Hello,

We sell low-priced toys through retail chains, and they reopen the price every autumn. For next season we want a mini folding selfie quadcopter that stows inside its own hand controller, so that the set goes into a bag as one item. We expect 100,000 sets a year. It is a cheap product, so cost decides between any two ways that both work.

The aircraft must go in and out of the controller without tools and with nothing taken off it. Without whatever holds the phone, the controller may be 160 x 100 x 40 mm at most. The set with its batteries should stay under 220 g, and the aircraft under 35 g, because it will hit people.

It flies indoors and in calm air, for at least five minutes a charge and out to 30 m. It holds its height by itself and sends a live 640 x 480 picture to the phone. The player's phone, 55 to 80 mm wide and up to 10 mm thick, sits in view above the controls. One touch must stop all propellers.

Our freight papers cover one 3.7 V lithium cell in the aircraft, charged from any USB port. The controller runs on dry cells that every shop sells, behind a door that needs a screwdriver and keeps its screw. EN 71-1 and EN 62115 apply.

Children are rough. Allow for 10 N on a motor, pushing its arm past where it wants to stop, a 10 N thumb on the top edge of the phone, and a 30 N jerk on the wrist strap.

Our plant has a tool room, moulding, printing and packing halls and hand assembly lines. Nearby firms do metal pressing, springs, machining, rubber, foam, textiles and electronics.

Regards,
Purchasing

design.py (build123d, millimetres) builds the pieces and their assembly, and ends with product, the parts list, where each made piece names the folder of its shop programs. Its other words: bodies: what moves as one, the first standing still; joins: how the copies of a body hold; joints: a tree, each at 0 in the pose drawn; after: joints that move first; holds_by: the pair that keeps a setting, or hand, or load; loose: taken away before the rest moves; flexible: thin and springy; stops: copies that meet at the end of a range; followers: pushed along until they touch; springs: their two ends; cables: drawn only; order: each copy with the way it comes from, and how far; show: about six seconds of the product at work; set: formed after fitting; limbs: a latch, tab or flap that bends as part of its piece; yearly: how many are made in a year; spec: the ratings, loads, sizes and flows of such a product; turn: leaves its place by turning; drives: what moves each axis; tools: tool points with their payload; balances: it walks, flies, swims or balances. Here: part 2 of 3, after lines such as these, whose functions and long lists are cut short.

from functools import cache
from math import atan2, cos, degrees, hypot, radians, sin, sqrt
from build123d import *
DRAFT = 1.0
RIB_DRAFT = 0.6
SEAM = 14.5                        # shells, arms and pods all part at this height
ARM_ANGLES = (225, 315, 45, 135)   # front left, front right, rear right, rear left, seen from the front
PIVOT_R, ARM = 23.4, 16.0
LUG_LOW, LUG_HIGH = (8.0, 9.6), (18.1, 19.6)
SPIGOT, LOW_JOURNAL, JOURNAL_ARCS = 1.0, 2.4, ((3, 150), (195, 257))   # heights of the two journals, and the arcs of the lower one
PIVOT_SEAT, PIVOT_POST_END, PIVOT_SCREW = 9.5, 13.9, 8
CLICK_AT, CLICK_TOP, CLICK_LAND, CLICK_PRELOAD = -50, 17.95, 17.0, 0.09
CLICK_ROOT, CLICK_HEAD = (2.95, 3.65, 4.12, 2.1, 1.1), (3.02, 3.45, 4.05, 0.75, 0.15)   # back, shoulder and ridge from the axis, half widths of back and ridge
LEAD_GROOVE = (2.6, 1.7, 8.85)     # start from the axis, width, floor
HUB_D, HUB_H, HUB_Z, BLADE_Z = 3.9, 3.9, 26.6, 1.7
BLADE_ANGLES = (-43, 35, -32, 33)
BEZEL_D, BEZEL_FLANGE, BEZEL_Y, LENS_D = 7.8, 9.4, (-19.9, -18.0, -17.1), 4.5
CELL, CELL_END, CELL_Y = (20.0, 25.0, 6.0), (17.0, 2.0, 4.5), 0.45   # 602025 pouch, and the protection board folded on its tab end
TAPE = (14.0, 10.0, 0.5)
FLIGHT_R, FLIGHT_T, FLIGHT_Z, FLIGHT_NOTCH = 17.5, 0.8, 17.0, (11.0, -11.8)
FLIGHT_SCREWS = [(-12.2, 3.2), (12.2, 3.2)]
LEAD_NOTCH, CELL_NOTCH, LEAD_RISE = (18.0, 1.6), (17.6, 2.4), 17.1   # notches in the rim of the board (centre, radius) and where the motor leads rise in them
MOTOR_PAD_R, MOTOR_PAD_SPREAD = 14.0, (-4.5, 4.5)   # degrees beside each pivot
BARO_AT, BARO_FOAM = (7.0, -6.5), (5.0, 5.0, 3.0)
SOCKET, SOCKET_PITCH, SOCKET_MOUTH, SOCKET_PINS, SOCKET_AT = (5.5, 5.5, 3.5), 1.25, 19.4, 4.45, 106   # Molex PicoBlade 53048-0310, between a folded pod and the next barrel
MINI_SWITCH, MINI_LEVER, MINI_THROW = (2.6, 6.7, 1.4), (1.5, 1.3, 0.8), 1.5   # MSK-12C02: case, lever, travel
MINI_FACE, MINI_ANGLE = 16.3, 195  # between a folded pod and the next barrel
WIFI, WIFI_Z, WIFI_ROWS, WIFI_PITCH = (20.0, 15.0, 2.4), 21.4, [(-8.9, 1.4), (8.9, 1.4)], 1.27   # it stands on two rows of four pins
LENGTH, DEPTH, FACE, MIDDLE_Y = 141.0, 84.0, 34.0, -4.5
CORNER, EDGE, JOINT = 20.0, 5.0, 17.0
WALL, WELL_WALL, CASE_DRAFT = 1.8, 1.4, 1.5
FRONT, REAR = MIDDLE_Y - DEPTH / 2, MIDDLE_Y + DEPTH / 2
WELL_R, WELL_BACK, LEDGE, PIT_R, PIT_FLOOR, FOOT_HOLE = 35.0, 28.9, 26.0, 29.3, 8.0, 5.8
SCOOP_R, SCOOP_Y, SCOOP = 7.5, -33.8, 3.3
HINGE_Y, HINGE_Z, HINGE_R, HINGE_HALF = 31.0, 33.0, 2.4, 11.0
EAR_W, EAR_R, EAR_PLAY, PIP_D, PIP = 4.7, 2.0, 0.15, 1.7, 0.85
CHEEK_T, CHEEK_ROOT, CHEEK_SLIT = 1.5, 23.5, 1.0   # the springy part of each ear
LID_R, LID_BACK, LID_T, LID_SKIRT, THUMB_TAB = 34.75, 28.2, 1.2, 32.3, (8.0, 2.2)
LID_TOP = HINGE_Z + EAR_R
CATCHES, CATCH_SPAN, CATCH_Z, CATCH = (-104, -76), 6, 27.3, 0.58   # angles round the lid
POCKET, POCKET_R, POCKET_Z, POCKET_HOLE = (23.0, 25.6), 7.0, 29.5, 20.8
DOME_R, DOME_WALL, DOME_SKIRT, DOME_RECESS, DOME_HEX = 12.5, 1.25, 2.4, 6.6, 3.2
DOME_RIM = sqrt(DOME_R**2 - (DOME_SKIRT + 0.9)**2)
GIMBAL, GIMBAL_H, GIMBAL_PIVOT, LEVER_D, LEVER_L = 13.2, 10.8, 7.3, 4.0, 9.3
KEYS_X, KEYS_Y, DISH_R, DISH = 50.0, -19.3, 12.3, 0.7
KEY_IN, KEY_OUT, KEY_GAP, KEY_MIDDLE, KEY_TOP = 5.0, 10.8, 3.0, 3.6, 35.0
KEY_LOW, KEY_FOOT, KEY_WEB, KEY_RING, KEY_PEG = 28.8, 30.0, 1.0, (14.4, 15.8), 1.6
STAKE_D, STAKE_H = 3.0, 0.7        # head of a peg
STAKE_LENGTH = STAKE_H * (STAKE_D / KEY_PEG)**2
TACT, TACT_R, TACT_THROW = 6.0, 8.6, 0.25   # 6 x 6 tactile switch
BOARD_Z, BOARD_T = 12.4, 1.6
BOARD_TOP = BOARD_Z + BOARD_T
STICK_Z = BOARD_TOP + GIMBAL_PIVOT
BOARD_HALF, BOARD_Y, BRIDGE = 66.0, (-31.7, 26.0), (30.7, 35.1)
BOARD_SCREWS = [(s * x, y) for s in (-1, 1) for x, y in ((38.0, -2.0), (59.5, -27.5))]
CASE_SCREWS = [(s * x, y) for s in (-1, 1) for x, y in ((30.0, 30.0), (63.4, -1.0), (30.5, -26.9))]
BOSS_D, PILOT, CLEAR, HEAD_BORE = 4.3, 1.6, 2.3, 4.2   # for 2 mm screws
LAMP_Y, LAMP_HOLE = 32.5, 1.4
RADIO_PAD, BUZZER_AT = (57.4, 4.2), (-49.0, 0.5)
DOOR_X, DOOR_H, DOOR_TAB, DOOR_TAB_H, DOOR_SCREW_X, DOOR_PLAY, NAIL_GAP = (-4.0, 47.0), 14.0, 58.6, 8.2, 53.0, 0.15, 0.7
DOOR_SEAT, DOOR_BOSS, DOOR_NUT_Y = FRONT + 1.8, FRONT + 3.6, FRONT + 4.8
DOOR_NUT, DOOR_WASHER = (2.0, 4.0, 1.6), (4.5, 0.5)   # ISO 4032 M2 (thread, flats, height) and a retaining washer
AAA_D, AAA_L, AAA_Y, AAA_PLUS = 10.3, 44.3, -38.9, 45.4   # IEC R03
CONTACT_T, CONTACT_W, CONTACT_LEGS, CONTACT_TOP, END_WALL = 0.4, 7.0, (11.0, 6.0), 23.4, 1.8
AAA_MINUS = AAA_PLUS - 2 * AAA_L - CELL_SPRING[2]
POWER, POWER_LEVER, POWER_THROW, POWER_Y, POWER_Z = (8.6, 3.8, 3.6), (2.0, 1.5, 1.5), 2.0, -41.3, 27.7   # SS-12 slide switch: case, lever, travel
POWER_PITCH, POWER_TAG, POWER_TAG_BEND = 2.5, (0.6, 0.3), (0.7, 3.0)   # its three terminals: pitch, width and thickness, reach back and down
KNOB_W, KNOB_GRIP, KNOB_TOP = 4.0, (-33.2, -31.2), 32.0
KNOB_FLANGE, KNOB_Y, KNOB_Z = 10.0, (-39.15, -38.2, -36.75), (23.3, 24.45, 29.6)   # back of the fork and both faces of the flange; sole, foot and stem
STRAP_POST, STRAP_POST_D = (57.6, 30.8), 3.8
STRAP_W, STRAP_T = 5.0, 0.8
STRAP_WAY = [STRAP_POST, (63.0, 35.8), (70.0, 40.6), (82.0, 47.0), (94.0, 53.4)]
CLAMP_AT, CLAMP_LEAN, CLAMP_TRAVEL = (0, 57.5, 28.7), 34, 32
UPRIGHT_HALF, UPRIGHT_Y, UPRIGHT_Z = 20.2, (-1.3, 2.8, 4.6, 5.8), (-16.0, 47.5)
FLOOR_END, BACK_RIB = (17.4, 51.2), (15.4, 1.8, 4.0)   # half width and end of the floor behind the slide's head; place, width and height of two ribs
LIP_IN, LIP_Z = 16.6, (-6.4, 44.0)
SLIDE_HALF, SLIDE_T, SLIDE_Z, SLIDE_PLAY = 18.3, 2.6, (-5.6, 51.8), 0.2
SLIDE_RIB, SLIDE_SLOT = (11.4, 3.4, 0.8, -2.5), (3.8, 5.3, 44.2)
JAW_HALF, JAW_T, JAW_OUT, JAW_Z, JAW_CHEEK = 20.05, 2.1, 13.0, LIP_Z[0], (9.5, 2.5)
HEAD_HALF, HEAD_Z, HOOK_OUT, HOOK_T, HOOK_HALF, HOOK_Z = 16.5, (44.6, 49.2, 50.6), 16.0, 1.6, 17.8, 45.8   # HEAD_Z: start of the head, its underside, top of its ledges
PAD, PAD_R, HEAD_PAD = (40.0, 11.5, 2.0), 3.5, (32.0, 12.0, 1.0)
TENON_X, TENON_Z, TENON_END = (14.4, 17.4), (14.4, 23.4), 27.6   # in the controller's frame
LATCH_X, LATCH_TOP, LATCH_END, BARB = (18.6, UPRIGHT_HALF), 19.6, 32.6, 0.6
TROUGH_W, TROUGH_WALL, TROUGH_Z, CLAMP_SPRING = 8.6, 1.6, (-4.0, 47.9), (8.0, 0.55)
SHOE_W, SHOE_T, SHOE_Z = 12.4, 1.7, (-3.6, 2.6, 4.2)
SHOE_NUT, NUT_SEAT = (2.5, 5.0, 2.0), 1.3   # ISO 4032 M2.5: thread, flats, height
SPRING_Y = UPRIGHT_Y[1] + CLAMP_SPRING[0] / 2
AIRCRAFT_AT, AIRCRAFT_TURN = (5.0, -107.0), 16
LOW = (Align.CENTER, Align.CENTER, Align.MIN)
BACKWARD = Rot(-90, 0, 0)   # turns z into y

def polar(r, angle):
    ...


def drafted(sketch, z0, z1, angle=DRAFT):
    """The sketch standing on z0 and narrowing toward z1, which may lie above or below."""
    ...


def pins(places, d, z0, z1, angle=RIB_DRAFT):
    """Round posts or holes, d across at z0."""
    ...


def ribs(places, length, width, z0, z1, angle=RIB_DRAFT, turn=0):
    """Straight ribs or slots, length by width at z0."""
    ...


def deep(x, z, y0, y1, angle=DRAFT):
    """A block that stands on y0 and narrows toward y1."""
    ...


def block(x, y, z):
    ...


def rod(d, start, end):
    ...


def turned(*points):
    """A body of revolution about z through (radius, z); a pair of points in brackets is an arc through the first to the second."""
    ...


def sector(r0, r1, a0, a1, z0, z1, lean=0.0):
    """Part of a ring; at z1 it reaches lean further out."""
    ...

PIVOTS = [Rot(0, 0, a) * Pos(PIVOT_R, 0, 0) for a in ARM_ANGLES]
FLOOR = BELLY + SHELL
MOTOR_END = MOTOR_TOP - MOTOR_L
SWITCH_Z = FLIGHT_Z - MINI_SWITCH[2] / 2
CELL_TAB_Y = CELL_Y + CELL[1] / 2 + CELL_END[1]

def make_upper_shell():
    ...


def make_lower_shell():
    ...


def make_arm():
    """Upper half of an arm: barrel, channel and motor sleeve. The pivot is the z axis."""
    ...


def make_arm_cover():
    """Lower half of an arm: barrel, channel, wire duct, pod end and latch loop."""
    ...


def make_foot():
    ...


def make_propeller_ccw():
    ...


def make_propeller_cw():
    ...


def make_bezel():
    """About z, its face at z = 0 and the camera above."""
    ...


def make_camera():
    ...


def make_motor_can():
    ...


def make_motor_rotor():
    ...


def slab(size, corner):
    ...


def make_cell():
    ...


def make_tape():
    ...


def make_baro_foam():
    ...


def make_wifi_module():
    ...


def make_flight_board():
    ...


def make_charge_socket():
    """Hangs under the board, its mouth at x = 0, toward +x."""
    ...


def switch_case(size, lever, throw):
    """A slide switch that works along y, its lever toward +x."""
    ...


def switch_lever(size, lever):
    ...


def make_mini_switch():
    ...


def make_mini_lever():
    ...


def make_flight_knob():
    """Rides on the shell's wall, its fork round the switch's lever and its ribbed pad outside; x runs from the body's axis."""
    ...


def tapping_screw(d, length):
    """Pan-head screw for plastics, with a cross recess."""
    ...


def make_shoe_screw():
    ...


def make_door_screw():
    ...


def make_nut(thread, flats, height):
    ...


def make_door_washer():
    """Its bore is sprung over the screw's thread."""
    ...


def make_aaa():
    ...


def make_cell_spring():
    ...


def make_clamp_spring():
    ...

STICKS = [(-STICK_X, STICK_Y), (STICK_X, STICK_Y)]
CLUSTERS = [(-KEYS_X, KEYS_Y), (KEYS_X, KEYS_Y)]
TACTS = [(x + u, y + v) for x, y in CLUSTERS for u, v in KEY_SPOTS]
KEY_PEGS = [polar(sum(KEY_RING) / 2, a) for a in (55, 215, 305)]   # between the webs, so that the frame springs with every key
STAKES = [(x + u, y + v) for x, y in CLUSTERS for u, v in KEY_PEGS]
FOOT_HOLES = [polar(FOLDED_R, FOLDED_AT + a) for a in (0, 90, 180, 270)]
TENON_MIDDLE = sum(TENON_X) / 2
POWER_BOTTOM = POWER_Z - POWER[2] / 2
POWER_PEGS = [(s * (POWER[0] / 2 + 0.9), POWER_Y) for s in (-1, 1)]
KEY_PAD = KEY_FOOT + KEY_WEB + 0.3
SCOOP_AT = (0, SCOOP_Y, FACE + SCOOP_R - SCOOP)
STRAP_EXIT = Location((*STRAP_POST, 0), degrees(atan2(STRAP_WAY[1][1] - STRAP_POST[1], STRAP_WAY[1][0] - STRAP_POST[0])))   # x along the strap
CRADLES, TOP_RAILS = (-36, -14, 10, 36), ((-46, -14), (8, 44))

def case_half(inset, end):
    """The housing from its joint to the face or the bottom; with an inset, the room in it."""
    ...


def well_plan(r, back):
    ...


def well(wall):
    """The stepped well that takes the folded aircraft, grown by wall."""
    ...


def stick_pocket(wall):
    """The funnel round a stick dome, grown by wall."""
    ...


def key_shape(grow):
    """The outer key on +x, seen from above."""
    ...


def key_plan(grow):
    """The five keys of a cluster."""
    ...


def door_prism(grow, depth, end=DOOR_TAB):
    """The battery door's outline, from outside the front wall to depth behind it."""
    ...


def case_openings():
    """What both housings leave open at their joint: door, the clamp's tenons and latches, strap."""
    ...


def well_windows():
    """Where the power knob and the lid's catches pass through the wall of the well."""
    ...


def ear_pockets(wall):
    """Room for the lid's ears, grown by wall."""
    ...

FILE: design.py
@cache
def upper_housing_blank():
    """As moulded, before its pegs are staked."""
    with BuildPart() as inside:   # all that hangs under the face
        add(well(WELL_WALL))
        with Locations(*STICKS):
            add(stick_pocket(WELL_WALL))
        with Locations(SCOOP_AT):
            Sphere(SCOOP_R + WELL_WALL, rotation=(0, 0, 90))
        add(pins(CLUSTERS, 2 * DISH_R + 1.6, FACE, KEY_PAD))
        add(ear_pockets(WELL_WALL))
        add(pins(STAKES, 3.0, FACE, KEY_FOOT + KEY_WEB + 0.5, 0))
        add(pins(STAKES, KEY_PEG, FACE, KEY_FOOT, 0))
        add(pins(STAKES, KEY_PEG, KEY_FOOT, KEY_FOOT - STAKE_LENGTH, 1))
        add(pins(CASE_SCREWS, BOSS_D + 0.3, FACE, JOINT))
        # two rails with ramped ends keep the cells down, and a rib keeps the door's nut in its slot
        for start, end in TOP_RAILS:
            with BuildPart() as rail:
                add(ribs([((start + end) / 2, AAA_Y)], end - start, 1.6, FACE, JOINT + AAA_D / 2 + 0.4))
                chamfer(rail.faces().sort_by(Axis.Z)[0].edges().filter_by(Axis.Y), 2)
        add(ribs([(DOOR_SCREW_X, DOOR_NUT_Y + DOOR_NUT[2] / 2)], 3.6, 1.5, FACE, JOINT + 2.75))
        # a rib guides each tenon of the clamp, whose tip bears on a pad under the well's back wall
        add(ribs([(s * (TENON_X[0] - 0.75), (TENON_END + REAR) / 2 - 0.5) for s in (-1, 1)], 1.8, REAR - TENON_END + 1, FACE, JOINT))
        add(ribs([(s * TENON_MIDDLE, WELL_BACK + 0.5) for s in (-1, 1)], 4.6, 1.6, LEDGE - 0.5, TENON_Z[1] + 0.08))
        # this rib keeps the strap on its post, and backs the post's tip
        add(ribs([(4.2, 0)], 5, 1.6, FACE, JOINT + STRAP_W / 2 + 0.2).moved(STRAP_EXIT))
        # pocket of the power switch: sides, front lips, a back stop on each side of its terminals, roof, and two pegs that are staked over its case
        front, back, track = POWER_Y + POWER[1] / 2, POWER_Y - POWER[1] / 2, KNOB_Y[1] - 0.1
        add(ribs([(x, (FRONT + track) / 2) for x, _ in POWER_PEGS], 1.8, track - FRONT, FACE, POWER_BOTTOM, 0.55))
        add(ribs([(s * POWER[0] / 2, (front + track) / 2) for s in (-1, 1)], 1.6, track - front, FACE, POWER_BOTTOM, 0.55))
        add(ribs([(s * POWER[0] / 2, (FRONT + back) / 2) for s in (-1, 1)], 1.6, back - FRONT, FACE, POWER_BOTTOM, 0.55))
        add(ribs([(0, POWER_Y - 0.3)], POWER[0] + 1, 1.5, FACE, POWER_BOTTOM + POWER[2]))
        add(pins(POWER_PEGS, KEY_PEG, POWER_BOTTOM, POWER_BOTTOM - STAKE_LENGTH, 1))
        # the knob's flange runs between those lips and this flat on the well
        add(ribs([(0, KNOB_Y[2] + 0.8)], KNOB_FLANGE + POWER_THROW - 0.4, 1.5, FACE, LEDGE - WELL_WALL, 0.55))
        with BuildPart(mode=Mode.INTERSECT):
            add(case_half(WALL / 2, FACE))
            add(pins([(0, 0)], 2 * WELL_R, JOINT + 1, 0, 0))
    with BuildPart() as part:
        add(case_half(0, FACE))
        add(case_half(WALL, FACE), mode=Mode.SUBTRACT)
        add(inside.part)
        add(well(0), mode=Mode.SUBTRACT)
        add(rod(2 * HINGE_R - 0.1, (-HINGE_HALF, HINGE_Y, HINGE_Z), (HINGE_HALF, HINGE_Y, HINGE_Z)) & block((-20, 20), (WELL_BACK, REAR), (HINGE_Z - 0.5, FACE + 3)))
        add(ear_pockets(0), mode=Mode.SUBTRACT)
        # the hinge block is cored from below; the lid's pips run in the ends of this channel
        with BuildSketch(Plane.YZ):
            with Locations((HINGE_Y, HINGE_Z - 3)):
                SlotCenterToCenter(6, PIP_D + 0.2, rotation=90)
        extrude(amount=HINGE_HALF, both=True, mode=Mode.SUBTRACT)
        # a ramp at each end spreads the lid's ears, until the pips snap in under it
        with BuildSketch(Plane.XZ.offset(-HINGE_Y)):
            with Locations((HINGE_HALF, HINGE_Z + PIP_D / 2 + 0.55)):
                Polygon((0, 0), (0, 1.2), (-1.1, 1.2), align=None)
            mirror(about=Plane.YZ)
        extrude(amount=PIP_D / 2 + 0.2, both=True, mode=Mode.SUBTRACT)
        add(pins([(0, HINGE_Y)], LAMP_HOLE, HINGE_Z, FACE + 3, 0), mode=Mode.SUBTRACT)
        # two ribs carry the shut lid
        for a in (-45, -135):
            add(ribs([polar(WELL_R - 0.4, a)], 1.9, 1.4, LEDGE - 0.3, LID_SKIRT, turn=a))
        with Locations(SCOOP_AT):
            Sphere(SCOOP_R, rotation=(0, 0, 90), mode=Mode.SUBTRACT)
        add(well_windows(), mode=Mode.SUBTRACT)
        add(pins(FOOT_HOLES, FOOT_HOLE, PIT_FLOOR + 1, PIT_FLOOR - 2, 0), mode=Mode.SUBTRACT)
        with Locations(*STICKS):
            add(stick_pocket(0), mode=Mode.SUBTRACT)
            add(turned((0, POCKET_Z + 0.5), (POCKET_HOLE / 2 - 0.15, POCKET_Z + 0.5), (POCKET_HOLE / 2 - 0.15, POCKET_Z - 0.2), (POCKET_HOLE / 2 + 0.8, POCKET_Z - 1.5), (0, POCKET_Z - 1.5)), mode=Mode.SUBTRACT)
        with Locations(*CLUSTERS):
            add(turned((0, FACE), (DISH_R, FACE), (DISH_R - 1, FACE - DISH), (0, FACE - DISH)), mode=Mode.SUBTRACT)
            add(drafted(key_plan(0.2), KEY_PAD - 0.1, FACE, 0), mode=Mode.SUBTRACT)
        add(pins(CASE_SCREWS, PILOT + 0.07, JOINT, JOINT + 7), mode=Mode.SUBTRACT)
        add(case_openings(), mode=Mode.SUBTRACT)
    return part.part


@cache
def make_upper_housing():
    with BuildPart() as part:
        add(upper_housing_blank())
        # eight pegs are staked with heat, over the frames of the keys and the power switch
        for pegs, z in ((STAKES, KEY_FOOT), (POWER_PEGS, POWER_BOTTOM)):
            add(pins(pegs, STAKE_D, z, z - 3, 0), mode=Mode.SUBTRACT)
            add(pins(pegs, STAKE_D, z, z - STAKE_H, 0))
    return part.part


END_WALLS = (AAA_MINUS - CONTACT_T - END_WALL / 2, AAA_PLUS + CONTACT_T + END_WALL / 2)
BAY_WALL = AAA_Y + AAA_D / 2 + 0.9


@cache
def make_lower_housing():
    with BuildPart() as inside:
        add(pins(CASE_SCREWS, HEAD_BORE + 2.8, 0, JOINT))
        add(pins(BOARD_SCREWS, BOSS_D + 0.2, 0, BOARD_Z))
        add(pins(STICKS, 3.0, 0, BOARD_Z))
        # the strap's post is tied to the wall by a rib along the pull
        add(pins([STRAP_POST], STRAP_POST_D, 0, JOINT + STRAP_W / 2 + 2.5))
        add(ribs([(3, 0)], 6, 1.6, 0, JOINT - STRAP_W / 2 - 0.2).moved(STRAP_EXIT))
        add(ribs([(s * TENON_MIDDLE, REAR - 2.6) for s in (-1, 1)], 1.8, 5.2, 0, TENON_Z[0]))   # seats of the clamp's tenons
        # bay for two AAA cells in line: back wall, one unbroken rail that the cells slide on, cross ribs below it, and an end wall for each contact
        add(ribs([(sum(END_WALLS) / 2, BAY_WALL)], END_WALLS[1] - END_WALLS[0] - 8, 1.5, 0, JOINT + 2))
        add(ribs([(x, AAA_Y - 2) for x in CRADLES], 1.6, 15, 0, JOINT - DOOR_H / 2 - 0.3))
        add(ribs([(x, AAA_Y + 1) for x in CRADLES], 1.5, 9, 0, JOINT - AAA_D / 2 - 0.5))
        add(ribs([(sum(END_WALLS) / 2, AAA_Y)], END_WALLS[1] - END_WALLS[0], 1.6, 0, JOINT - AAA_D / 2 - 0.05))
        add(ribs([(0, BAY_WALL + 0.2)], KNOB_FLANGE, 1.9, 0, KNOB_Z[0] - 0.15))   # the power knob's foot rides on this
        add(ribs([(x, AAA_Y) for x in END_WALLS], END_WALL + 0.7, CONTACT_W + 0.8, 0, CONTACT_TOP - CONTACT_LEGS[0] - 0.1))
        add(ribs([(x, AAA_Y) for x in END_WALLS], END_WALL + 0.18, CONTACT_W + 0.2, CONTACT_TOP - CONTACT_LEGS[0] - 0.1, CONTACT_TOP - 2 * CONTACT_T, 0.5))
        # a rib stands proud of the plus contact, so that the flat end of a reversed cell cannot touch it
        add(ribs([(AAA_PLUS + 0.8, AAA_Y + 4.6)], 2.9, 1.5, 0, JOINT + 2))
        add(ribs([(END_WALLS[1], AAA_Y + 4)], END_WALL, 2, 0, JOINT + 2))
        # in line with the cells, a gusset ties one end wall to the housing's corner and the other to the boss of the door's nut
        add(ribs([(END_WALLS[0] - 8, AAA_Y)], 16, 1.6, 0, JOINT))
        add(ribs([(END_WALLS[1] + 2, AAA_Y - 0.6)], 4, 1.6, 0, JOINT))
        add(ribs([(DOOR_SCREW_X, DOOR_BOSS + 2.15)], 7.3, 4.6, 0, JOINT + 2.6))
        add(ribs([(DOOR_SCREW_X + s * 2.9, DOOR_BOSS - 1) for s in (-1, 1)], 1.5, 4, 0, JOINT - DOOR_TAB_H / 2 - 0.4))
        # tongues that centre the upper housing
        tongues = [((x, REAR - WALL - 0.75), 90) for x in (-44, 44)] + [((x, FRONT + WALL + 0.75), 90) for x in (-46,)]
        tongues += [((s * (LENGTH / 2 - WALL - 0.75), y), 0) for s in (-1, 1) for y in (-20, 12)]
        for at, turn in tongues:
            add(ribs([at], 1.6, 1.5, 0, JOINT + 1.5, turn=turn))
            add(ribs([at], 2.2, 1.4, 0, JOINT, 0.5, turn))
        with BuildPart(mode=Mode.INTERSECT):
            add(case_half(WALL / 2, 0))
            add(block((-LENGTH, LENGTH), (-DEPTH, DEPTH), (JOINT, FACE)))
    with BuildPart() as part:
        add(case_half(0, 0))
        add(case_half(WALL, 0), mode=Mode.SUBTRACT)
        add(case_openings(), mode=Mode.SUBTRACT)
        add(inside.part)
        add(pins(CASE_SCREWS, HEAD_BORE + 0.3, 0, JOINT - WALL), mode=Mode.SUBTRACT)
        add(pins(CASE_SCREWS, CLEAR, 0, JOINT, 0), mode=Mode.SUBTRACT)
        add(pins(BOARD_SCREWS, PILOT + 0.07, BOARD_Z, BOARD_Z - 8), mode=Mode.SUBTRACT)
        # sound holes under the buzzer
        add(pins([(BUZZER_AT[0] + u, BUZZER_AT[1] + v) for u, v in [(0, 0), *(polar(4.2, a) for a in range(0, 360, 60))]], 2.5, -1, WALL + 0.5, 0), mode=Mode.SUBTRACT)
        # the boss is a channel, with a slot that the nut drops into and cannot turn in
        add(ribs([(DOOR_SCREW_X, DOOR_NUT_Y + 2)], 2.6, 4.1, JOINT + 2.6, WALL), mode=Mode.SUBTRACT)
        with BuildSketch(Plane.XZ.offset(-DOOR_NUT_Y)):
            with Locations((DOOR_SCREW_X, JOINT)):
                RegularPolygon(DOOR_NUT[1] / 2 + 0.07, 6, major_radius=False, rotation=30)
                Trapezoid(DOOR_NUT[1] + 0.14, 3, 91, align=(Align.CENTER, Align.MIN))
        extrude(amount=-DOOR_NUT[2] - 0.15, mode=Mode.SUBTRACT)
        add(rod(CLEAR, (DOOR_SCREW_X, DOOR_BOSS - 1, JOINT), (DOOR_SCREW_X, DOOR_NUT_Y, JOINT)), mode=Mode.SUBTRACT)
    return part.part


@cache
def make_door():
    with BuildPart() as skin:
        for end in (0, FACE):
            add(case_half(0, end))
        add(door_prism(0, DOOR_BOSS - FRONT, DOOR_TAB - NAIL_GAP), mode=Mode.INTERSECT)
    with BuildPart() as part:
        add(skin.part)
        add(block((DOOR_X[0] - 1, DOOR_SCREW_X - 3.4), (FRONT + WALL, FRONT + 9), (0, FACE)), mode=Mode.SUBTRACT)
        # two tongues behind the wall hold the far end
        for s in (-1, 1):
            rows = (JOINT + s * 3.8, JOINT + s * 6.4)
            add(block((DOOR_X[0], DOOR_X[0] + 1.8), (FRONT + 1, FRONT + WALL + 1.35), rows))
            add(block((DOOR_X[0] - 1.4, DOOR_X[0]), (FRONT + WALL + 0.3, FRONT + WALL + 1.35), rows))
        add(rod(HEAD_BORE + 0.4, (DOOR_SCREW_X, FRONT - 1, JOINT), (DOOR_SCREW_X, DOOR_SEAT, JOINT)), mode=Mode.SUBTRACT)
        add(rod(CLEAR, (DOOR_SCREW_X, FRONT, JOINT), (DOOR_SCREW_X, DOOR_BOSS + 1, JOINT)), mode=Mode.SUBTRACT)
        # recess of the washer that keeps the screw in the door
        add(rod(DOOR_WASHER[0] + 0.2, (DOOR_SCREW_X, DOOR_BOSS - DOOR_WASHER[1], JOINT), (DOOR_SCREW_X, DOOR_BOSS + 1, JOINT)), mode=Mode.SUBTRACT)
    return part.part


@cache
def make_lid():
    under, back = LID_TOP - LID_T, LID_BACK
    with BuildPart() as part:
        add(turned((0, LID_TOP), (LID_R - 0.5, LID_TOP), (LID_R, LID_TOP - 0.5), (LID_R, LID_SKIRT), (LID_R - LID_T, LID_SKIRT), (LID_R - LID_T - 0.1, under), (0, under)))
        split(bisect_by=Plane.XZ.offset(-back), keep=Keep.TOP)
        for s in (-1, 1):
            x0, x1 = s * (HINGE_HALF + EAR_PLAY), s * (HINGE_HALF + EAR_PLAY + EAR_W)
            add(rod(2 * EAR_R, (x0, HINGE_Y, HINGE_Z), (x1, HINGE_Y, HINGE_Z)))
            with BuildSketch(Plane.YZ.offset(min(x0, x1))):
                Polygon((CHEEK_ROOT - 4, under), (CHEEK_ROOT - 0.5, under - 1), (HINGE_Y, under - 1), (HINGE_Y, LID_TOP), (CHEEK_ROOT - 4, LID_TOP), align=None)
            extrude(amount=EAR_W)
            # two slits free the ear's inner cheek, which springs aside while its round pip passes the hinge block
            add(rod(PIP_D, (x0, HINGE_Y, HINGE_Z), (x0 - s * PIP, HINGE_Y, HINGE_Z)))
            for x, end in ((x0 - s * CHEEK_SLIT / 2, back + 1), (x0 + s * (CHEEK_T + CHEEK_SLIT / 2), HINGE_Y + EAR_R + 1)):
                with BuildSketch(Plane.XY.offset(LID_TOP)):
                    with Locations((x, (CHEEK_ROOT + end) / 2)):
                        SlotOverall(end - CHEEK_ROOT, CHEEK_SLIT, rotation=90)
                extrude(amount=-2 * EAR_R, mode=Mode.SUBTRACT)
        # rings over the four propeller hubs
        with Locations(*FOOT_HOLES):
            add(turned((1.2, under + 0.1), (2.0, under + 0.1), (1.8, under - 0.25), (1.4, under - 0.25)))
        # thumb tab over the scoop, three ridges and an arrow head
        with BuildSketch(Plane.XY.offset(under)):
            with Locations((0, -LID_R)):
                RectangleRounded(THUMB_TAB[0], 2 * THUMB_TAB[1], 1.5)
        extrude(amount=LID_T)
        for k in range(3):
            add(ribs([(0, -LID_R + 1.2 + 1.3 * k)], 8 - 0.8 * k, 0.8, LID_TOP - 0.1, LID_TOP + 0.3, 20))
        with BuildSketch(Plane.XY.offset(LID_TOP)):
            Polygon((-3, 4.9 - LID_R), (3, 4.9 - LID_R), (0, 7.6 - LID_R), align=None)
        extrude(amount=0.3)
        # two springy catches, whose barbs drop into windows of the well
        for a in CATCHES:
            add(sector(LID_R - LID_T - 0.3, WELL_R, a - CATCH_SPAN / 2 - 2, a + CATCH_SPAN / 2 + 2, LEDGE, under), mode=Mode.SUBTRACT)
            with BuildSketch(Plane.XZ.rotated((0, 0, a - CATCH_SPAN / 2))):
                Polygon((LID_R, under + 0.2), (LID_R, CATCH_Z + 0.3), (LID_R + CATCH, CATCH_Z - 0.3), (LID_R + CATCH, CATCH_Z - 0.5), (LID_R - 0.1, LEDGE), (LID_R - 0.95, LEDGE), (LID_R - 1.05, under + 0.2), align=None)
            revolve(axis=Axis.Z, revolution_arc=CATCH_SPAN)
    return part.part


@cache
def make_stick_dome():
    """About the pivot of its stick."""
    inner, rim = DOME_R - DOME_WALL, DOME_RECESS / 2
    top, floor, hub = sqrt(DOME_R**2 - rim**2), LEVER_L + 1.2, rim + 1.1
    with BuildPart() as part:
        add(turned((0, floor), (rim - 0.3, floor), (rim, top), [polar(DOME_R, 45), (DOME_RIM, DOME_SKIRT + 0.9)], (DOME_RIM, DOME_SKIRT), (sqrt(inner**2 - DOME_SKIRT**2), DOME_SKIRT),
                   [polar(inner, 45), (hub, sqrt(inner**2 - hub**2))], (hub - 0.3, LEVER_L), (LEVER_D / 2 + 1.2, LEVER_L), (LEVER_D / 2 + 1.1, LEVER_L - 3.3),
                   (LEVER_D / 2 + 0.3, LEVER_L - 3.3), (LEVER_D / 2 + 0.1, LEVER_L - 2.9), (LEVER_D / 2 + 0.1, LEVER_L), (0, LEVER_L)))
        # three crush ribs grip the lever
        with PolarLocations(0, 3):
            add(sector(LEVER_D / 2 - 0.05, LEVER_D / 2 + 0.5, -12, 12, LEVER_L - 2.7, LEVER_L + 0.1))
        with BuildSketch(Plane.XY.offset(floor)):
            RegularPolygon(DOME_HEX / 2, 6, major_radius=False)
        extrude(amount=DOME_R - floor, taper=DRAFT)
    return part.part


@cache
def make_stick_module():
    with BuildPart() as part:
        Box(GIMBAL, GIMBAL, GIMBAL_H, align=LOW)
        for turn in (180, 270):   # the two potentiometers
            add(block((GIMBAL / 2, GIMBAL / 2 + 2.9), (-4.6, 4.6), (0, GIMBAL_H - 1)).rotate(Axis.Z, turn))
        with Locations((0, 0, GIMBAL_PIVOT)):
            add(block((-5.1, 5.1), (-5.6, 5.6), (-5, 5)), mode=Mode.SUBTRACT)
            add(rod(2.05, (-GIMBAL / 2, 0, 0), (GIMBAL / 2, 0, 0)), mode=Mode.SUBTRACT)
    return part.part


@cache
def make_stick_yoke():
    with BuildPart() as part:
        Box(10, 6.4, 3.4)
        add(rod(2, (-GIMBAL / 2 + 0.1, 0, 0), (GIMBAL / 2 - 0.1, 0, 0)))
        Box(7, LEVER_D + 0.1, 4, mode=Mode.SUBTRACT)
        add(rod(1.55, (0, -4, 0), (0, 4, 0)), mode=Mode.SUBTRACT)
    return part.part


@cache
def make_stick_lever():
    with BuildPart() as part:
        add(rod(LEVER_D, (0, 0, -2), (0, 0, LEVER_L)))
        add(rod(1.5, (0, -3.1, 0), (0, 3.1, 0)))
    return part.part


@cache
def make_key_cluster():
    """Five keys that hang on springy webs in one frame."""
    with BuildPart() as key:
        for z, grow in ((KEY_FOOT, 0), (KEY_TOP - 0.3, -0.06), (KEY_TOP, -0.35)):
            with BuildSketch(Plane.XY.offset(z)):
                add(key_shape(grow))
        loft(ruled=True)
    with BuildSketch() as hollows:
        add(key_plan(-1.05))
        with PolarLocations(KEY_OUT, 4):
            Rectangle(2 * (KEY_OUT - KEY_IN), 1.2, mode=Mode.SUBTRACT)
        Rectangle(2 * KEY_MIDDLE, 1.2, mode=Mode.SUBTRACT)
    with BuildPart() as part:
        with BuildSketch(Plane.XY.offset(KEY_FOOT)):
            with PolarLocations((KEY_OUT + KEY_RING[0]) / 2, 4):
                Rectangle(KEY_RING[0] - KEY_OUT + 1, 1.2)
        extrude(amount=KEY_WEB)
        # the middle key's web runs lower, between two outer keys
        add(block((KEY_MIDDLE - 0.5, KEY_RING[0]), (-0.55, 0.55), (KEY_LOW, KEY_LOW + KEY_WEB)).rotate(Axis.Z, 45))
        add(block((KEY_RING[0] - 0.9, KEY_RING[0] + 0.4), (-0.55, 0.55), (KEY_LOW, KEY_FOOT + KEY_WEB)).rotate(Axis.Z, 45))
        with BuildSketch(Plane.XY.offset(KEY_FOOT)):
            Circle(KEY_RING[1])
            Circle(KEY_RING[0], mode=Mode.SUBTRACT)
            with Locations(*KEY_PEGS):
                Circle(KEY_PEG / 2 + 1.1)
        extrude(amount=KEY_WEB + 0.5)
        add(pins(KEY_PEGS, KEY_PEG + 0.15, KEY_FOOT, KEY_TOP, 0), mode=Mode.SUBTRACT)
        with PolarLocations(0, 4):
            add(key.part)
        add(turned((0, KEY_FOOT), (KEY_MIDDLE - 1.05, KEY_FOOT), (KEY_MIDDLE - 1.05, KEY_LOW), (KEY_MIDDLE, KEY_LOW), (KEY_MIDDLE, KEY_FOOT), (KEY_MIDDLE - 0.06, KEY_TOP - 0.3), (KEY_MIDDLE - 0.5, KEY_TOP + 0.1), (0, KEY_TOP + 0.1)))
        add(drafted(hollows.sketch, KEY_FOOT, KEY_TOP - 1.4), mode=Mode.SUBTRACT)
    return part.part


@cache
def make_tact_switch():
    with BuildPart() as part:
        Box(TACT, TACT, 3.6, align=LOW)
        add(turned((0, 1.5 - TACT_THROW), (2.25, 1.5 - TACT_THROW), (2.25, 2.5), (1.8, 2.5), (1.8, 4), (0, 4)), mode=Mode.SUBTRACT)
    return part.part


@cache
def make_tact_plunger():
    top = KEY_FOOT - BOARD_TOP
    with BuildPart() as part:
        add(turned((0, 1.5), (2.2, 1.5), (2.2, 2.5), (1.75, 2.5), (1.75, 5), (1.4, top - 0.3), (1.1, top), (0, top)))
    return part.part


@cache
def make_lamp():
    with BuildPart() as part:   # a 3 mm lamp on its spacer
        add(turned((0, 0), (1.9, 0), (1.9, 12), (1.5, 12), (1.5, 14.6), [(1.06, 15.66), (0, 16.1)]))
    return part.part


@cache
def control_outline():
    with BuildSketch() as plan:
        with Locations((0, sum(BOARD_Y) / 2)):
            RectangleRounded(2 * BOARD_HALF, BOARD_Y[1] - BOARD_Y[0], 6)
        Circle(BRIDGE[1])
        add(well_plan(PIT_R + WELL_WALL + 0.5, BRIDGE[0]), mode=Mode.SUBTRACT)
        with Locations((0, -25)):
            Rectangle(69, 30, mode=Mode.SUBTRACT)
        with Locations(*[(s * BOARD_HALF, CASE_SCREWS[1][1]) for s in (-1, 1)]):
            Rectangle(13.4, 8, mode=Mode.SUBTRACT)
        fillet(plan.vertices().filter_by(lambda v: abs(v.X) < 35 and abs(v.Y - BRIDGE[0]) > 0.01 and abs(v.Y) > 0.01 or abs(v.X) > 35 and abs(v.Y) < 8), 1.0)
    return plan.sketch


@cache
def make_control_board():
    with BuildPart() as part:
        extrude(control_outline(), BOARD_T)
        with Locations(*BOARD_SCREWS):
            Hole(1.1)
    return part.part


@cache
def make_contact():
    """A clip over an end wall of the cell bay: the long leg, at -x, meets the cell; the short one takes the lead."""
    half, t = END_WALL / 2, CONTACT_T
    with BuildPart() as part:
        with BuildSketch(Plane.XZ) as section:
            Polygon((-half - t, -CONTACT_LEGS[0]), (-half, -CONTACT_LEGS[0]), (-half, -t), (half, -t), (half, -CONTACT_LEGS[1]), (half + t, -CONTACT_LEGS[1]), (half + t, 0), (-half - t, 0), align=None)
            fillet(section.vertices().group_by(Axis.Y)[-1], 2 * t)
            fillet(section.vertices().filter_by(lambda v: abs(v.Y + t) < 0.01 and abs(abs(v.X) - half) < 0.01), t)
        extrude(amount=CONTACT_W / 2, both=True)
        add(rod(1.5, (0, 0, 2 - CONTACT_LEGS[1]), (2, 0, 2 - CONTACT_LEGS[1])), mode=Mode.SUBTRACT)
    return part.part


@cache
def make_power_switch():
    """Its terminals leave the face opposite the lever and are bent down; the middle one is the common pole."""
    (width, thick), (reach, drop), back = POWER_TAG, POWER_TAG_BEND, -POWER[1] / 2
    with BuildPart() as part:
        add(switch_case((POWER[1], POWER[0], POWER[2]), POWER_LEVER, POWER_THROW))
        with GridLocations(0, POWER_PITCH, 1, 3):
            add(block((back - reach, back), (-width / 2, width / 2), (-thick / 2, thick / 2)))
            add(block((back - reach, back - reach + thick), (-width / 2, width / 2), (-drop, 0)))
    return part.part


@cache
def make_power_lever():
    return switch_lever((POWER[1], POWER[0], POWER[2]), POWER_LEVER)


@cache
def make_power_knob():
    """Its flange and foot run in the housing and take the thumb's leverage; its fork, open below, only pushes the switch's lever along."""
    (fork, back, front), (sole, foot, top) = KNOB_Y, KNOB_Z
    half = POWER_LEVER[1] / 2 + 0.03
    with BuildPart() as grip:
        add(ribs([(0, sum(KNOB_GRIP) / 2)], KNOB_W, KNOB_GRIP[1] - KNOB_GRIP[0], foot, KNOB_TOP))
        fillet(grip.faces().sort_by(Axis.Z)[-1].edges().filter_by(Axis.Y), 1.7)
    with BuildPart() as part:
        add(grip.part)
        # foot, flange, stem and fork
        add(block((-KNOB_FLANGE / 2, KNOB_FLANGE / 2), (fork, KNOB_GRIP[1]), (sole, foot)))
        add(ribs([(0, (back + front) / 2)], KNOB_FLANGE, front - back, foot, top))
        add(ribs([(0, (fork + KNOB_GRIP[1]) / 2)], KNOB_W, KNOB_GRIP[1] - fork, foot, top))
        with BuildSketch(Plane.XZ.offset(-fork)):
            roof = POWER_Z + POWER_LEVER[2] / 2 + 0.1
            Polygon((-half - 0.3, sole), (half + 0.3, sole), (half + 0.05, sole + 0.4), (half, roof), (-half, roof), (-half - 0.05, sole + 0.4), align=None)
        extrude(amount=fork - KNOB_GRIP[1] + 1.3, mode=Mode.SUBTRACT)
    return part.part


@cache
def make_strap():
    """A flat loop round its post, laid double where it leaves the housing."""
    way = Edge.make_spline([Vector(p) for p in STRAP_WAY])
    opening = [(0, STRAP_POST_D / 2 - 0.1), (0.035, 1.35), (0.075, 0.6), (0.13, 0.2), (0.25, 0.12), (0.45, 0.12), (0.65, 0.2), (0.85, 0.8), (1, 1.0)]
    with BuildPart() as part:
        with BuildSketch():
            for grow, mode in ((STRAP_T, Mode.ADD), (0, Mode.SUBTRACT)):
                with BuildLine():
                    sides = [[way @ t + (way % t).cross(Vector(0, 0, s)) * (half + grow) for t, half in opening] for s in (1, -1)]
                    for side in sides:
                        Spline(*side)
                    for k, s in ((0, -1), (-1, 1)):
                        t, half = opening[k]
                        ThreePointArc(sides[0][k], way @ t + (way % t) * s * (half + grow), sides[1][k])
                make_face(mode=mode)
        extrude(amount=STRAP_W / 2, both=True)
    return part.part


# ---------------------------------------------------------------- phone clamp

CLAMP = Location(CLAMP_AT, (-CLAMP_LEAN, 0, 0))


def jaw(z, thick, front, back):
    """A jaw's plate with round front corners, thinner toward its front."""
    with BuildPart() as part:
        with BuildSketch(Plane.XY.offset(z - thick - 1)) as plan:
            Polygon((-JAW_HALF - 0.15, back), (-JAW_HALF + 0.1, -front), (JAW_HALF - 0.1, -front), (JAW_HALF + 0.15, back), align=None)
            fillet(plan.vertices().group_by(Axis.Y)[0], PAD_R)
        extrude(amount=thick + 2)
        add(deep((-30, 30), (z - thick - 0.1, z + 0.1), back, -front - 1, RIB_DRAFT), mode=Mode.INTERSECT)
    return part.part


def prongs():
    """What plugs into the controller, level in its frame: two deep tenons that carry the phone, each with a shoulder on the rear wall, and beside them two latches, which are pinched to free it."""
    (low, high), wall, inner, root = TENON_Z, REAR - WALL, REAR - (TENON_Z[1] - JOINT) * sin(radians(CASE_DRAFT)), 56
    with BuildPart() as tenon:
        with BuildSketch(Plane.YZ):
            Polygon((root, low), (TENON_END + 0.7, low), (TENON_END, low + 0.6), (TENON_END, high - 0.6), (TENON_END + 0.7, high),
                    (inner, high), (inner - 0.08, high + 3), (REAR + 1, high + 3), (REAR + 6.2, high), (root, high), align=None)
        extrude(amount=UPRIGHT_HALF)
        add(ribs([(TENON_MIDDLE, REAR)], TENON_X[1] - TENON_X[0], 50, low, high + 3, 1.1), mode=Mode.INTERSECT)
    with BuildPart() as part:
        for z, less in ((low + 0.15, 0), (LATCH_TOP, 0.09)):
            x0, x1 = LATCH_X[0] + less, LATCH_X[1] - less
            with BuildSketch(Plane.XY.offset(z)):
                Polygon((x0, root), (x0, LATCH_END), (x1 - 0.3, LATCH_END), (x1 + BARB, wall - 0.8), (x1 + BARB, wall - 0.1), (x1, wall - 0.1), (x1, root), align=None)
        loft(ruled=True)
        add(tenon.part)
        mirror(about=Plane.YZ)
    return part.part.moved(CLAMP.inverse()) & block((-30, 30), (-40, UPRIGHT_Y[2] - 0.3), (-50, JAW_Z - 0.5))


def trough(grow, z):
    """The round-bottomed channel that guides the spring, grown by grow, between two heights."""
    r, floor = TROUGH_W / 2 + grow, UPRIGHT_Y[1]
    with BuildPart() as part:
        with BuildSketch(Plane.XY.offset(z[0] - 1)):
            with BuildLine():
                Polyline((-r, SPRING_Y), (-r - 0.1, floor), (r + 0.1, floor), (r, SPRING_Y))
                ThreePointArc((r, SPRING_Y), (0, SPRING_Y + r), (-r, SPRING_Y))
            make_face()
        extrude(amount=z[1] - z[0] + 2)
        add(deep((-2 * r, 2 * r), z, floor, SPRING_Y + 2 * r, RIB_DRAFT), mode=Mode.INTERSECT)
    return part.part


@cache
def make_clamp_upright():
    lip, floor, back, rim = UPRIGHT_Y
    side = SLIDE_HALF + SLIDE_PLAY
    with BuildPart() as part:
        add(deep((-UPRIGHT_HALF, UPRIGHT_HALF), UPRIGHT_Z, floor, back, 0))
        # the floor runs on behind the slide's head, so that the open slide is guided over 25 mm
        add(deep((-FLOOR_END[0], FLOOR_END[0]), (UPRIGHT_Z[1], FLOOR_END[1]), floor, back, 0))
        for s in (-1, 1):
            x, width, height = BACK_RIB
            add(deep((s * (x - width / 2), s * (x + width / 2)), (UPRIGHT_Z[0], LIP_Z[1]), back, back + height))
            add(deep((s * LATCH_X[0], s * (UPRIGHT_HALF - 0.02)), (JAW_Z - JAW_T - JAW_CHEEK[1], JAW_Z - 1), floor, -JAW_CHEEK[0]))
            add(deep((s * side, s * UPRIGHT_HALF), UPRIGHT_Z, floor, rim, 0))
            add(deep((s * side, s * UPRIGHT_HALF), UPRIGHT_Z, floor, lip))
            add(block((s * LIP_IN, s * (side + 0.5)), (lip, -SLIDE_PLAY), LIP_Z))
            # the mould reaches each lip through a window in the floor
            add(block((s * (LIP_IN - 0.2), s * side), (floor, back), (LIP_Z[0] - 0.2, LIP_Z[1] + 0.2)), mode=Mode.SUBTRACT)
        add(jaw(JAW_Z, JAW_T, JAW_OUT, floor))
        add(deep((-side - 0.3, side + 0.3), (JAW_Z - JAW_T, JAW_Z), floor, lip + 0.2, 0))
        # trough of the spring, and the wider track that stops the shoe
        track = (TROUGH_Z[0], SHOE_Z[1] + CLAMP_TRAVEL)
        add(trough(TROUGH_WALL, (TROUGH_Z[0] - TROUGH_WALL, TROUGH_Z[1] + TROUGH_WALL)))
        add(deep((-SHOE_W / 2 - 1.7, SHOE_W / 2 + 1.7), (track[0] - 1.5, track[1] + 1.5), back, back + 1.3))
        add(trough(0, TROUGH_Z), mode=Mode.SUBTRACT)
        add(deep((-SHOE_W / 2 - 0.2, SHOE_W / 2 + 0.2), track, floor, SLIDE_T + SHOE_T + 0.3, 0), mode=Mode.SUBTRACT)
        add(rod(5.0, (0, floor, 0), (0, SPRING_Y + TROUGH_W, 0)), mode=Mode.SUBTRACT)
        add(prongs())
        for s in (-1, 1):
            add(deep((s * (TENON_X[0] - 0.1), s * (TENON_X[1] + 0.1)), (UPRIGHT_Z[0], UPRIGHT_Z[0] + 3), floor, 0.5))
    return part.part

def hook_room(side):
    """The room between the slide's head and its hook, on one side; a side core draws out of it, so it widens a little that way."""
    with BuildPart() as part:
        for x in (0, UPRIGHT_HALF + 20):
            more = x * sin(radians(RIB_DRAFT))
            front, back, top = HOOK_T - HOOK_OUT - more, UPRIGHT_Y[0] + more, HEAD_Z[1] + more
            with BuildSketch(Plane.YZ.offset(side * x)):
                Polygon((front, HEAD_Z[0]), (back, HEAD_Z[0]), (back, top), (front, top), align=None)
        loft(ruled=True)
    return part.part


@cache
def make_clamp_slide():
    rib_x, rib_w, rib_h, rib_z = SLIDE_RIB
    start, under, ledge = HEAD_Z
    with BuildPart() as part:
        add(deep((-SLIDE_HALF, SLIDE_HALF), SLIDE_Z, SLIDE_T, 0))
        for s in (-1, 1):
            add(deep((s * (rib_x - rib_w / 2), s * (rib_x + rib_w / 2)), (rib_z, start + 0.6), 0, -rib_h, 15))
            # the head rests on the upright's rails
            add(deep((s * (FLOOR_END[0] + 0.3), s * UPRIGHT_HALF), (UPRIGHT_Z[1], SLIDE_Z[1]), SLIDE_T, UPRIGHT_Y[3]))
        # the head is solid across the whole width of the slide
        add(deep((-SLIDE_HALF, SLIDE_HALF), (start, SLIDE_Z[1]), SLIDE_T, UPRIGHT_Y[0]))
        add(deep((-UPRIGHT_HALF, UPRIGHT_HALF), (UPRIGHT_Z[1], SLIDE_Z[1]), SLIDE_T, UPRIGHT_Y[0]))
        add(deep((-HEAD_HALF, HEAD_HALF), (under - 0.5, SLIDE_Z[1]), SLIDE_T, -HOOK_OUT, RIB_DRAFT))
        with BuildPart() as hook:
            add(deep((-HOOK_HALF - 0.2, HOOK_HALF + 0.2), (HOOK_Z - 0.2, ledge + 0.1), SLIDE_T, -HOOK_OUT, RIB_DRAFT))
            chamfer(hook.faces().sort_by(Axis.Z)[0].edges().filter_by(Axis.X, reverse=True), 1.8)
        for s in (-1, 1):
            add(hook_room(s), mode=Mode.SUBTRACT)
        # the slot has a thin floor, which shuts the spring in
        add(block((-SLIDE_SLOT[0] / 2, SLIDE_SLOT[0] / 2), (-1, SLIDE_T - 1.3), SLIDE_SLOT[1:]), mode=Mode.SUBTRACT)
        with BuildSketch(Plane.XZ):
            RegularPolygon(SHOE_NUT[1] / 2 + 0.08, 6, major_radius=False, rotation=30)
        extrude(amount=-NUT_SEAT, mode=Mode.SUBTRACT)
        add(rod(2.7, (0, 0, 0), (0, SLIDE_T, 0)), mode=Mode.SUBTRACT)
    return part.part


@cache
def make_spring_shoe():
    with BuildPart() as part:
        add(block((-SHOE_W / 2, SHOE_W / 2), (SLIDE_T, SLIDE_T + SHOE_T), SHOE_Z[:2]))
        add(block((0.5 - TROUGH_W / 2, TROUGH_W / 2 - 0.5), (SLIDE_T, SLIDE_T + SHOE_T), (SHOE_Z[1] - 0.5, SHOE_Z[2] - 0.1)))
        add(trough(-0.3, SHOE_Z[1:]))
        add(rod(2.7, (0, 0, 0), (0, SLIDE_T + SHOE_T, 0)), mode=Mode.SUBTRACT)
    return part.part


@cache
def make_jaw_pad():
    """Its straight edge lies along x, the round corners toward -y."""
    with BuildPart() as part:
        with BuildSketch() as plan:
            Rectangle(PAD[0], PAD[1], align=(Align.CENTER, Align.MAX))
            fillet(plan.vertices().group_by(Axis.Y)[0], PAD_R)
            fillet(plan.vertices().group_by(Axis.Y)[-1], 0.5)
        extrude(amount=PAD[2])
    return part.part


@cache
def make_head_pad():
    return slab(HEAD_PAD, 1.0)


# ---------------------------------------------------------------- the set

AIR = Location((*AIRCRAFT_AT, 0), AIRCRAFT_TURN)
ARMS = [AIR * pivot for pivot in PIVOTS]
MOTORS = [arm * Pos(ARM, 0, MOTOR_END) for arm in ARMS]
HUBS = [arm * Pos(ARM, 0, HUB_Z) * Rot(0, 0, blade - a) for arm, blade, a in zip(ARMS, BLADE_ANGLES, ARM_ANGLES)]
SWITCH_SIDE = AIR * Rot(0, 0, MINI_ANGLE)
MINI_AT = SWITCH_SIDE * Pos(MINI_FACE - MINI_SWITCH[0] / 2, 0, SWITCH_Z)
POWER_AT = Location((0, POWER_Y, POWER_Z), 90)
ALONG_X = Rot(0, 90, 0)
UP, DOWN = [0, 0, 1], [0, 0, -1]
FOUR, TEN = range(1, 5), range(1, 11)


def at(frame, x, y, z):
    return [round(v, 3) for v in (frame * Pos(x, y, z)).position]


def way(frame, x, y, z):
    return [round(v, 4) for v in ((frame * Pos(x, y, z)).position - frame.position).normalized()]


def cable(d, colour, *points):
    """Each point: body, frame, place and heading in that frame."""
    return {"d": d, "finish": f"{colour} rubber", "through": [[body, at(frame, *place), way(frame, *heading)] for body, frame, place, heading in points]}


def motor(k, part):
    """Copy name of a part of rotor k; like motors share a diagonal."""
    return f"{part} {('CCW', 'CW')[(k - 1) % 2]}-{(k + 1) // 2}"


def motor_lead(k, side):
    """From the motor's end cap up the duct, along the arm, down round the screw's boss, out under the barrel, up past the rim of the flight board and into it from above."""
    arm, frame, y = f"arm {k}", ARMS[k - 1], -0.3 * side
    x_pad, y_pad = polar(MOTOR_PAD_R, MOTOR_PAD_SPREAD[side < 0])
    colour = (("white", "black"), ("red", "blue"))[(k - 1) % 2][side < 0]
    low, rise, top = LEAD_GROOVE[2] + 0.3, LEAD_RISE - PIVOT_R, FLIGHT_Z + FLIGHT_T
    return cable(0.5, colour,
                 (arm, frame, (ARM - 0.6, y, MOTOR_END), DOWN), (arm, frame, (ARM - 0.6, y, 9.4), DOWN), (arm, frame, (ARM - 2.3, y, 7.8), (-1, 0, 0)), (arm, frame, (ARM - 4, y, 9.4), UP),
                 (arm, frame, (ARM - 4, y, SEAM - 3), UP), (arm, frame, (ARM - 6.2, y, SEAM - 1), (-1, 0, 0)), (arm, frame, (5.2, y + 0.2, SEAM - 1.1), (-1, 0.3, -0.1)),
                 (arm, frame, (0.9, 2.4 + y, SEAM - 1.9), (-1, 0.25, -0.35)), ("aircraft", frame, (-2.3 - y / 2, 1.2 + y, low + 1.3), (-0.6, -0.7, -0.75)),
                 ("aircraft", frame, (rise + 1.6, y, low), (-1, 0, 0)), ("aircraft", frame, (rise, y, low + 1.7), UP), ("aircraft", frame, (rise, y, top), UP),
                 ("aircraft", frame, ((rise + x_pad - PIVOT_R) / 2, (y + y_pad) / 2, top + 1.7), (-1, y, 0)), ("aircraft", frame, (x_pad - PIVOT_R, y_pad, top), DOWN))


def cell_lead(d, colour, x, pad):
    """From the cell's protection board up through the notch in the flight board, and into its hole from above."""
    y, top = CELL_NOTCH[0] - 1, FLIGHT_Z + FLIGHT_T
    span = (pad[0] - x, pad[1] - y)
    return air_wire(d, colour, ((x, CELL_TAB_Y - 1, FLOOR + TAPE[2] + CELL_END[2]), (0, 0.7, 1)), ((x, y, top), UP),
                    ((x + span[0] / 2, y + span[1] / 2, top + hypot(*span) / 2), (*span, 0)), ((*pad, top), DOWN))


def air_wire(d, colour, *points):
    return cable(d, colour, *[("aircraft", AIR, p, h) for p, h in points])


def case_wire(d, colour, *points):
    return cable(d, colour, *[("controller", Location(), p, h) for p, h in points])


def put(names, source=UP, travel=30, **more):
    return {"put": [names] if isinstance(names, str) else names, "from": source, "travel": travel, **more}


def copies(name, count):
    return [f"{name}-{k}" for k in range(1, count + 1)]


if __name__ == "__main__":
    small_screw, board_screw, case_screw = tapping_screw(1.4, PIVOT_SCREW), tapping_screw(1.4, 4), tapping_screw(2, 6)
    assembly = Compound(children=[
        AIR * make_lower_shell(),  # Lower shell-1
        AIR * make_upper_shell(),  # Upper shell-1
        *[place * make_arm() for place in ARMS],  # Arm
        *[place * make_arm_cover() for place in ARMS],  # Arm cover
        *[place * Pos(ARM, 0, 0) * make_foot() for place in ARMS],  # Foot
        *[place * make_motor_can() for place in MOTORS[0::2]],  # Motor CCW
        *[place * make_motor_can() for place in MOTORS[1::2]],  # Motor CW
        *[place * make_motor_rotor() for place in MOTORS[0::2]],  # Motor rotor CCW
        *[place * make_motor_rotor() for place in MOTORS[1::2]],  # Motor rotor CW
        *[place * make_propeller_ccw() for place in HUBS[0::2]],  # Propeller CCW
        *[place * make_propeller_cw() for place in HUBS[1::2]],  # Propeller CW
        *[place * Location((0, 0, PIVOT_SEAT), (180, 0, 0)) * small_screw for place in ARMS],  # Pivot screw
        AIR * Pos(0, BEZEL_Y[0], SEAM) * BACKWARD * make_bezel(),  # Lens bezel-1
        AIR * Pos(0, 0, SEAM) * make_camera(),  # Camera-1
        AIR * Location((0, CELL_Y, FLOOR), 90) * make_tape(),  # Foam tape-1
        AIR * Pos(0, CELL_Y, FLOOR + TAPE[2]) * make_cell(),  # Flight cell-1
        AIR * Pos(0, 0, WIFI_Z) * make_wifi_module(),  # Wi-Fi module-1
        AIR * Pos(0, 0, FLIGHT_Z) * make_flight_board(),  # Flight board-1
        *[AIR * Pos(x, y, FLIGHT_Z + FLIGHT_T) * board_screw for x, y in FLIGHT_SCREWS],  # Flight board screw
        AIR * Pos(*BARO_AT, FLIGHT_Z + FLIGHT_T) * make_baro_foam(),  # Barometer foam-1
        AIR * Rot(0, 0, SOCKET_AT) * Pos(SOCKET_MOUTH, 0, FLIGHT_Z) * make_charge_socket(),  # Charge socket-1
        MINI_AT * make_mini_switch(),  # Flight switch-1
        MINI_AT * Pos(0, -MINI_THROW / 2, 0) * make_mini_lever(),  # Flight switch lever-1
        SWITCH_SIDE * Pos(0, -MINI_THROW / 2, 0) * make_flight_knob(),  # Flight switch knob-1
        Location() * make_lower_housing(),  # Lower housing-1
        Location() * make_upper_housing(),  # Upper housing-1
        Location() * make_lid(),  # Lid-1
        Location() * make_door(),  # Battery door-1
        Location((DOOR_SCREW_X, DOOR_SEAT, JOINT), (90, 0, 0)) * make_door_screw(),  # Door screw-1
        Pos(DOOR_SCREW_X, DOOR_BOSS - DOOR_WASHER[1], JOINT) * BACKWARD * make_door_washer(),  # Door washer-1
        Pos(DOOR_SCREW_X, DOOR_NUT_Y, JOINT) * BACKWARD * make_nut(*DOOR_NUT),  # Door nut-1
        *[Location((x, y, JOINT - WALL), (180, 0, 0)) * case_screw for x, y in CASE_SCREWS],  # Housing screw
        *[Pos(x, y, BOARD_TOP) * case_screw for x, y in BOARD_SCREWS],  # Control board screw
        Pos(0, 0, BOARD_Z) * make_control_board(),  # Control board-1
        *[Pos(x, y, BOARD_TOP) * make_stick_module() for x, y in STICKS],  # Stick module
        *[Pos(x, y, STICK_Z) * make_stick_yoke() for x, y in STICKS],  # Stick yoke
        *[Pos(x, y, STICK_Z) * make_stick_lever() for x, y in STICKS],  # Stick lever
        *[Pos(x, y, STICK_Z) * make_stick_dome() for x, y in STICKS],  # Stick dome
        *[Pos(x, y, 0) * make_key_cluster() for x, y in CLUSTERS],  # Key cluster
        *[Pos(x, y, BOARD_TOP) * make_tact_switch() for x, y in TACTS],  # Key switch
        *[Pos(x, y, BOARD_TOP) * make_tact_plunger() for x, y in TACTS],  # Key plunger
        Pos(0, LAMP_Y, BOARD_TOP) * make_lamp(),  # Indicator-1
        POWER_AT * make_power_switch(),  # Power switch-1
        POWER_AT * Pos(0, -POWER_THROW / 2, 0) * make_power_lever(),  # Power switch lever-1
        Pos(POWER_THROW / 2, 0, 0) * make_power_knob(),  # Power knob-1
        Location((END_WALLS[0], AAA_Y, CONTACT_TOP), 180) * make_contact(),  # Cell contact-1
        Pos(END_WALLS[1], AAA_Y, CONTACT_TOP) * make_contact(),  # Cell contact-2
        Pos(AAA_MINUS, AAA_Y, JOINT) * ALONG_X * make_cell_spring(),  # Cell spring-1
        *[Pos(AAA_PLUS - n * AAA_L, AAA_Y, JOINT) * ALONG_X * make_aaa() for n in (2, 1)],  # AAA cell
        Pos(0, 0, JOINT) * make_strap(),  # Wrist strap-1
        CLAMP * make_clamp_upright(),  # Clamp upright-1
        CLAMP * make_clamp_slide(),  # Clamp slide-1
        CLAMP * make_spring_shoe(),  # Spring shoe-1
        CLAMP * Pos(0, SPRING_Y, SHOE_Z[2]) * make_clamp_spring(),  # Clamp spring-1
        CLAMP * Pos(0, SLIDE_T + SHOE_T, 0) * BACKWARD * make_shoe_screw(),  # Shoe screw-1
        CLAMP * Pos(0, NUT_SEAT - SHOE_NUT[2], 0) * BACKWARD * make_nut(*SHOE_NUT),  # Shoe nut-1
        CLAMP * Pos(0, UPRIGHT_Y[0] - 0.1, JAW_Z) * make_jaw_pad(),  # Jaw pad-1
        CLAMP * Pos(0, UPRIGHT_Y[0] - 0.4 - HEAD_PAD[1] / 2, HEAD_Z[1] + 0.15 - HEAD_PAD[2]) * make_head_pad(),  # Head pad-1
    ])

WHITE, PEARL, BLUE = "#f4f3f2 plastic", "#efebe8 plastic", "#1496f0 plastic"
MOTOR = "coreless DC motor 0615, 3.7 V, 2.2 A stalled, 60000 rpm unloaded, "
TACT_NAME, STICK_NAME = "tactile switch 6 x 6 x 16, 1.6 N, 50 mA", "self-centring joystick module, two 10k potentiometers"
MINI_NAME, POWER_NAME = "slide switch MSK-12C02 with detent, 0.3 A", "slide switch SS-12 with detent, 0.5 A, three bent terminals at 2.5 mm pitch"
STICK_NAMES = ("left stick", "right stick")
ARM_BLADES = {f"rotor {k}": (a - blade + 90) % 180 - 90 for k, a, blade in zip(FOUR, ARM_ANGLES, BLADE_ANGLES)}   # blades turned in line with their arms
SPIN = {f"rotor {k}": (1, -1)[(k - 1) % 2] for k in FOUR}
CATCHES_OPEN = {"left catch": 6.5, "right catch": 6.5}
CONTACT_TABS = [x + s * (END_WALL / 2 + CONTACT_T) for x, s in zip(END_WALLS, (-1, 1))]
SWITCH_TAGS = [at(POWER_AT, POWER_TAG[1] - POWER_TAG_BEND[0] - POWER[1] / 2, y, POWER_TAG[0] / 2 - POWER_TAG_BEND[1]) for y in (-POWER_PITCH, 0)]   # right throw and common pole
LOOM, FRONT_LOOM = (-33.2, 22.8), (-42.0, 26.0)   # the supply leads run between the cells and the well, and over the door
KEY_ROOT = (KEY_OUT + KEY_RING[0]) / 2


def box_round(frame, x, y, z):
    """The upright box that holds a rectangle of the frame, between two heights."""
    corners = [at(frame, u, v, 0) for u in x for v in y]
    return [[pick(c[i] for c in corners) for i in (0, 1)] + [height] for pick, height in zip((min, max), z)]


def key_limb(n):
    """Key n of ten: it dips about its web."""
    cluster, spot = divmod(n - 1, 5)
    turn, middle = (0, 90, 180, 270, 45)[spot], KEY_MIDDLE + 0.15
    if spot < 4:
        box, root, level, lever = box_round(Rot(0, 0, turn), (KEY_IN - 0.6, KEY_ROOT), (-6.6, 6.6), (KEY_FOOT - 0.1, KEY_TOP + 0.2)), KEY_ROOT, KEY_FOOT, KEY_ROOT - TACT_R + 1.1
    else:
        box, root, level = box_round(Location(), (-middle, middle), (-middle, middle), (KEY_LOW - 0.1, KEY_TOP + 0.2)), middle * sqrt(2), KEY_LOW
        lever = root + 1.1
    return {"name": f"key {n}", "of": f"Key cluster-{cluster + 1}", "box": box, "at": at(Location((*CLUSTERS[cluster], 0), turn), root, 0, level + KEY_WEB / 2),
            "axis": way(Rot(0, 0, turn), 0, -1, 0), "range": [0, round(degrees(TACT_THROW / lever) - 0.05, 1)]}


def click_limb(k):
    frame, root = PIVOTS[k - 1] * Rot(0, 0, CLICK_AT), LUG_LOW[1] + LOW_JOURNAL + 0.1
    box = box_round(frame, (CLICK_ROOT[0], CLICK_ROOT[2]), (-1.9, 1.9), (root, CLICK_TOP + 0.1))
    return {"name": f"click {k}", "of": "Lower shell-1", "box": box, "at": at(AIR * frame, CLICK_HEAD[1], 0, root), "axis": way(AIR * frame, 0, -1, 0), "range": [0, 6]}


def catch_limb(name, angle):
    frame, root = Rot(0, 0, angle), LID_TOP - LID_T - 0.1
    box = box_round(frame, (LID_R - 1.15, LID_R + CATCH), (-1.9, 1.9), (LEDGE - 0.1, root))
    return {"name": name, "of": "Lid-1", "box": box, "at": at(frame, LID_R - 0.5, 0, root), "axis": way(frame, 0, 1, 0), "range": [0, CATCHES_OPEN[name]]}


product = {
    "name": "Folding pocket camera quadcopter with stowage controller",
    "yearly": 100000,
    "balances": True,
    "pieces": {
        "Lower shell": {"folder": "lower_shell", "material": "ABS", "finish": WHITE},
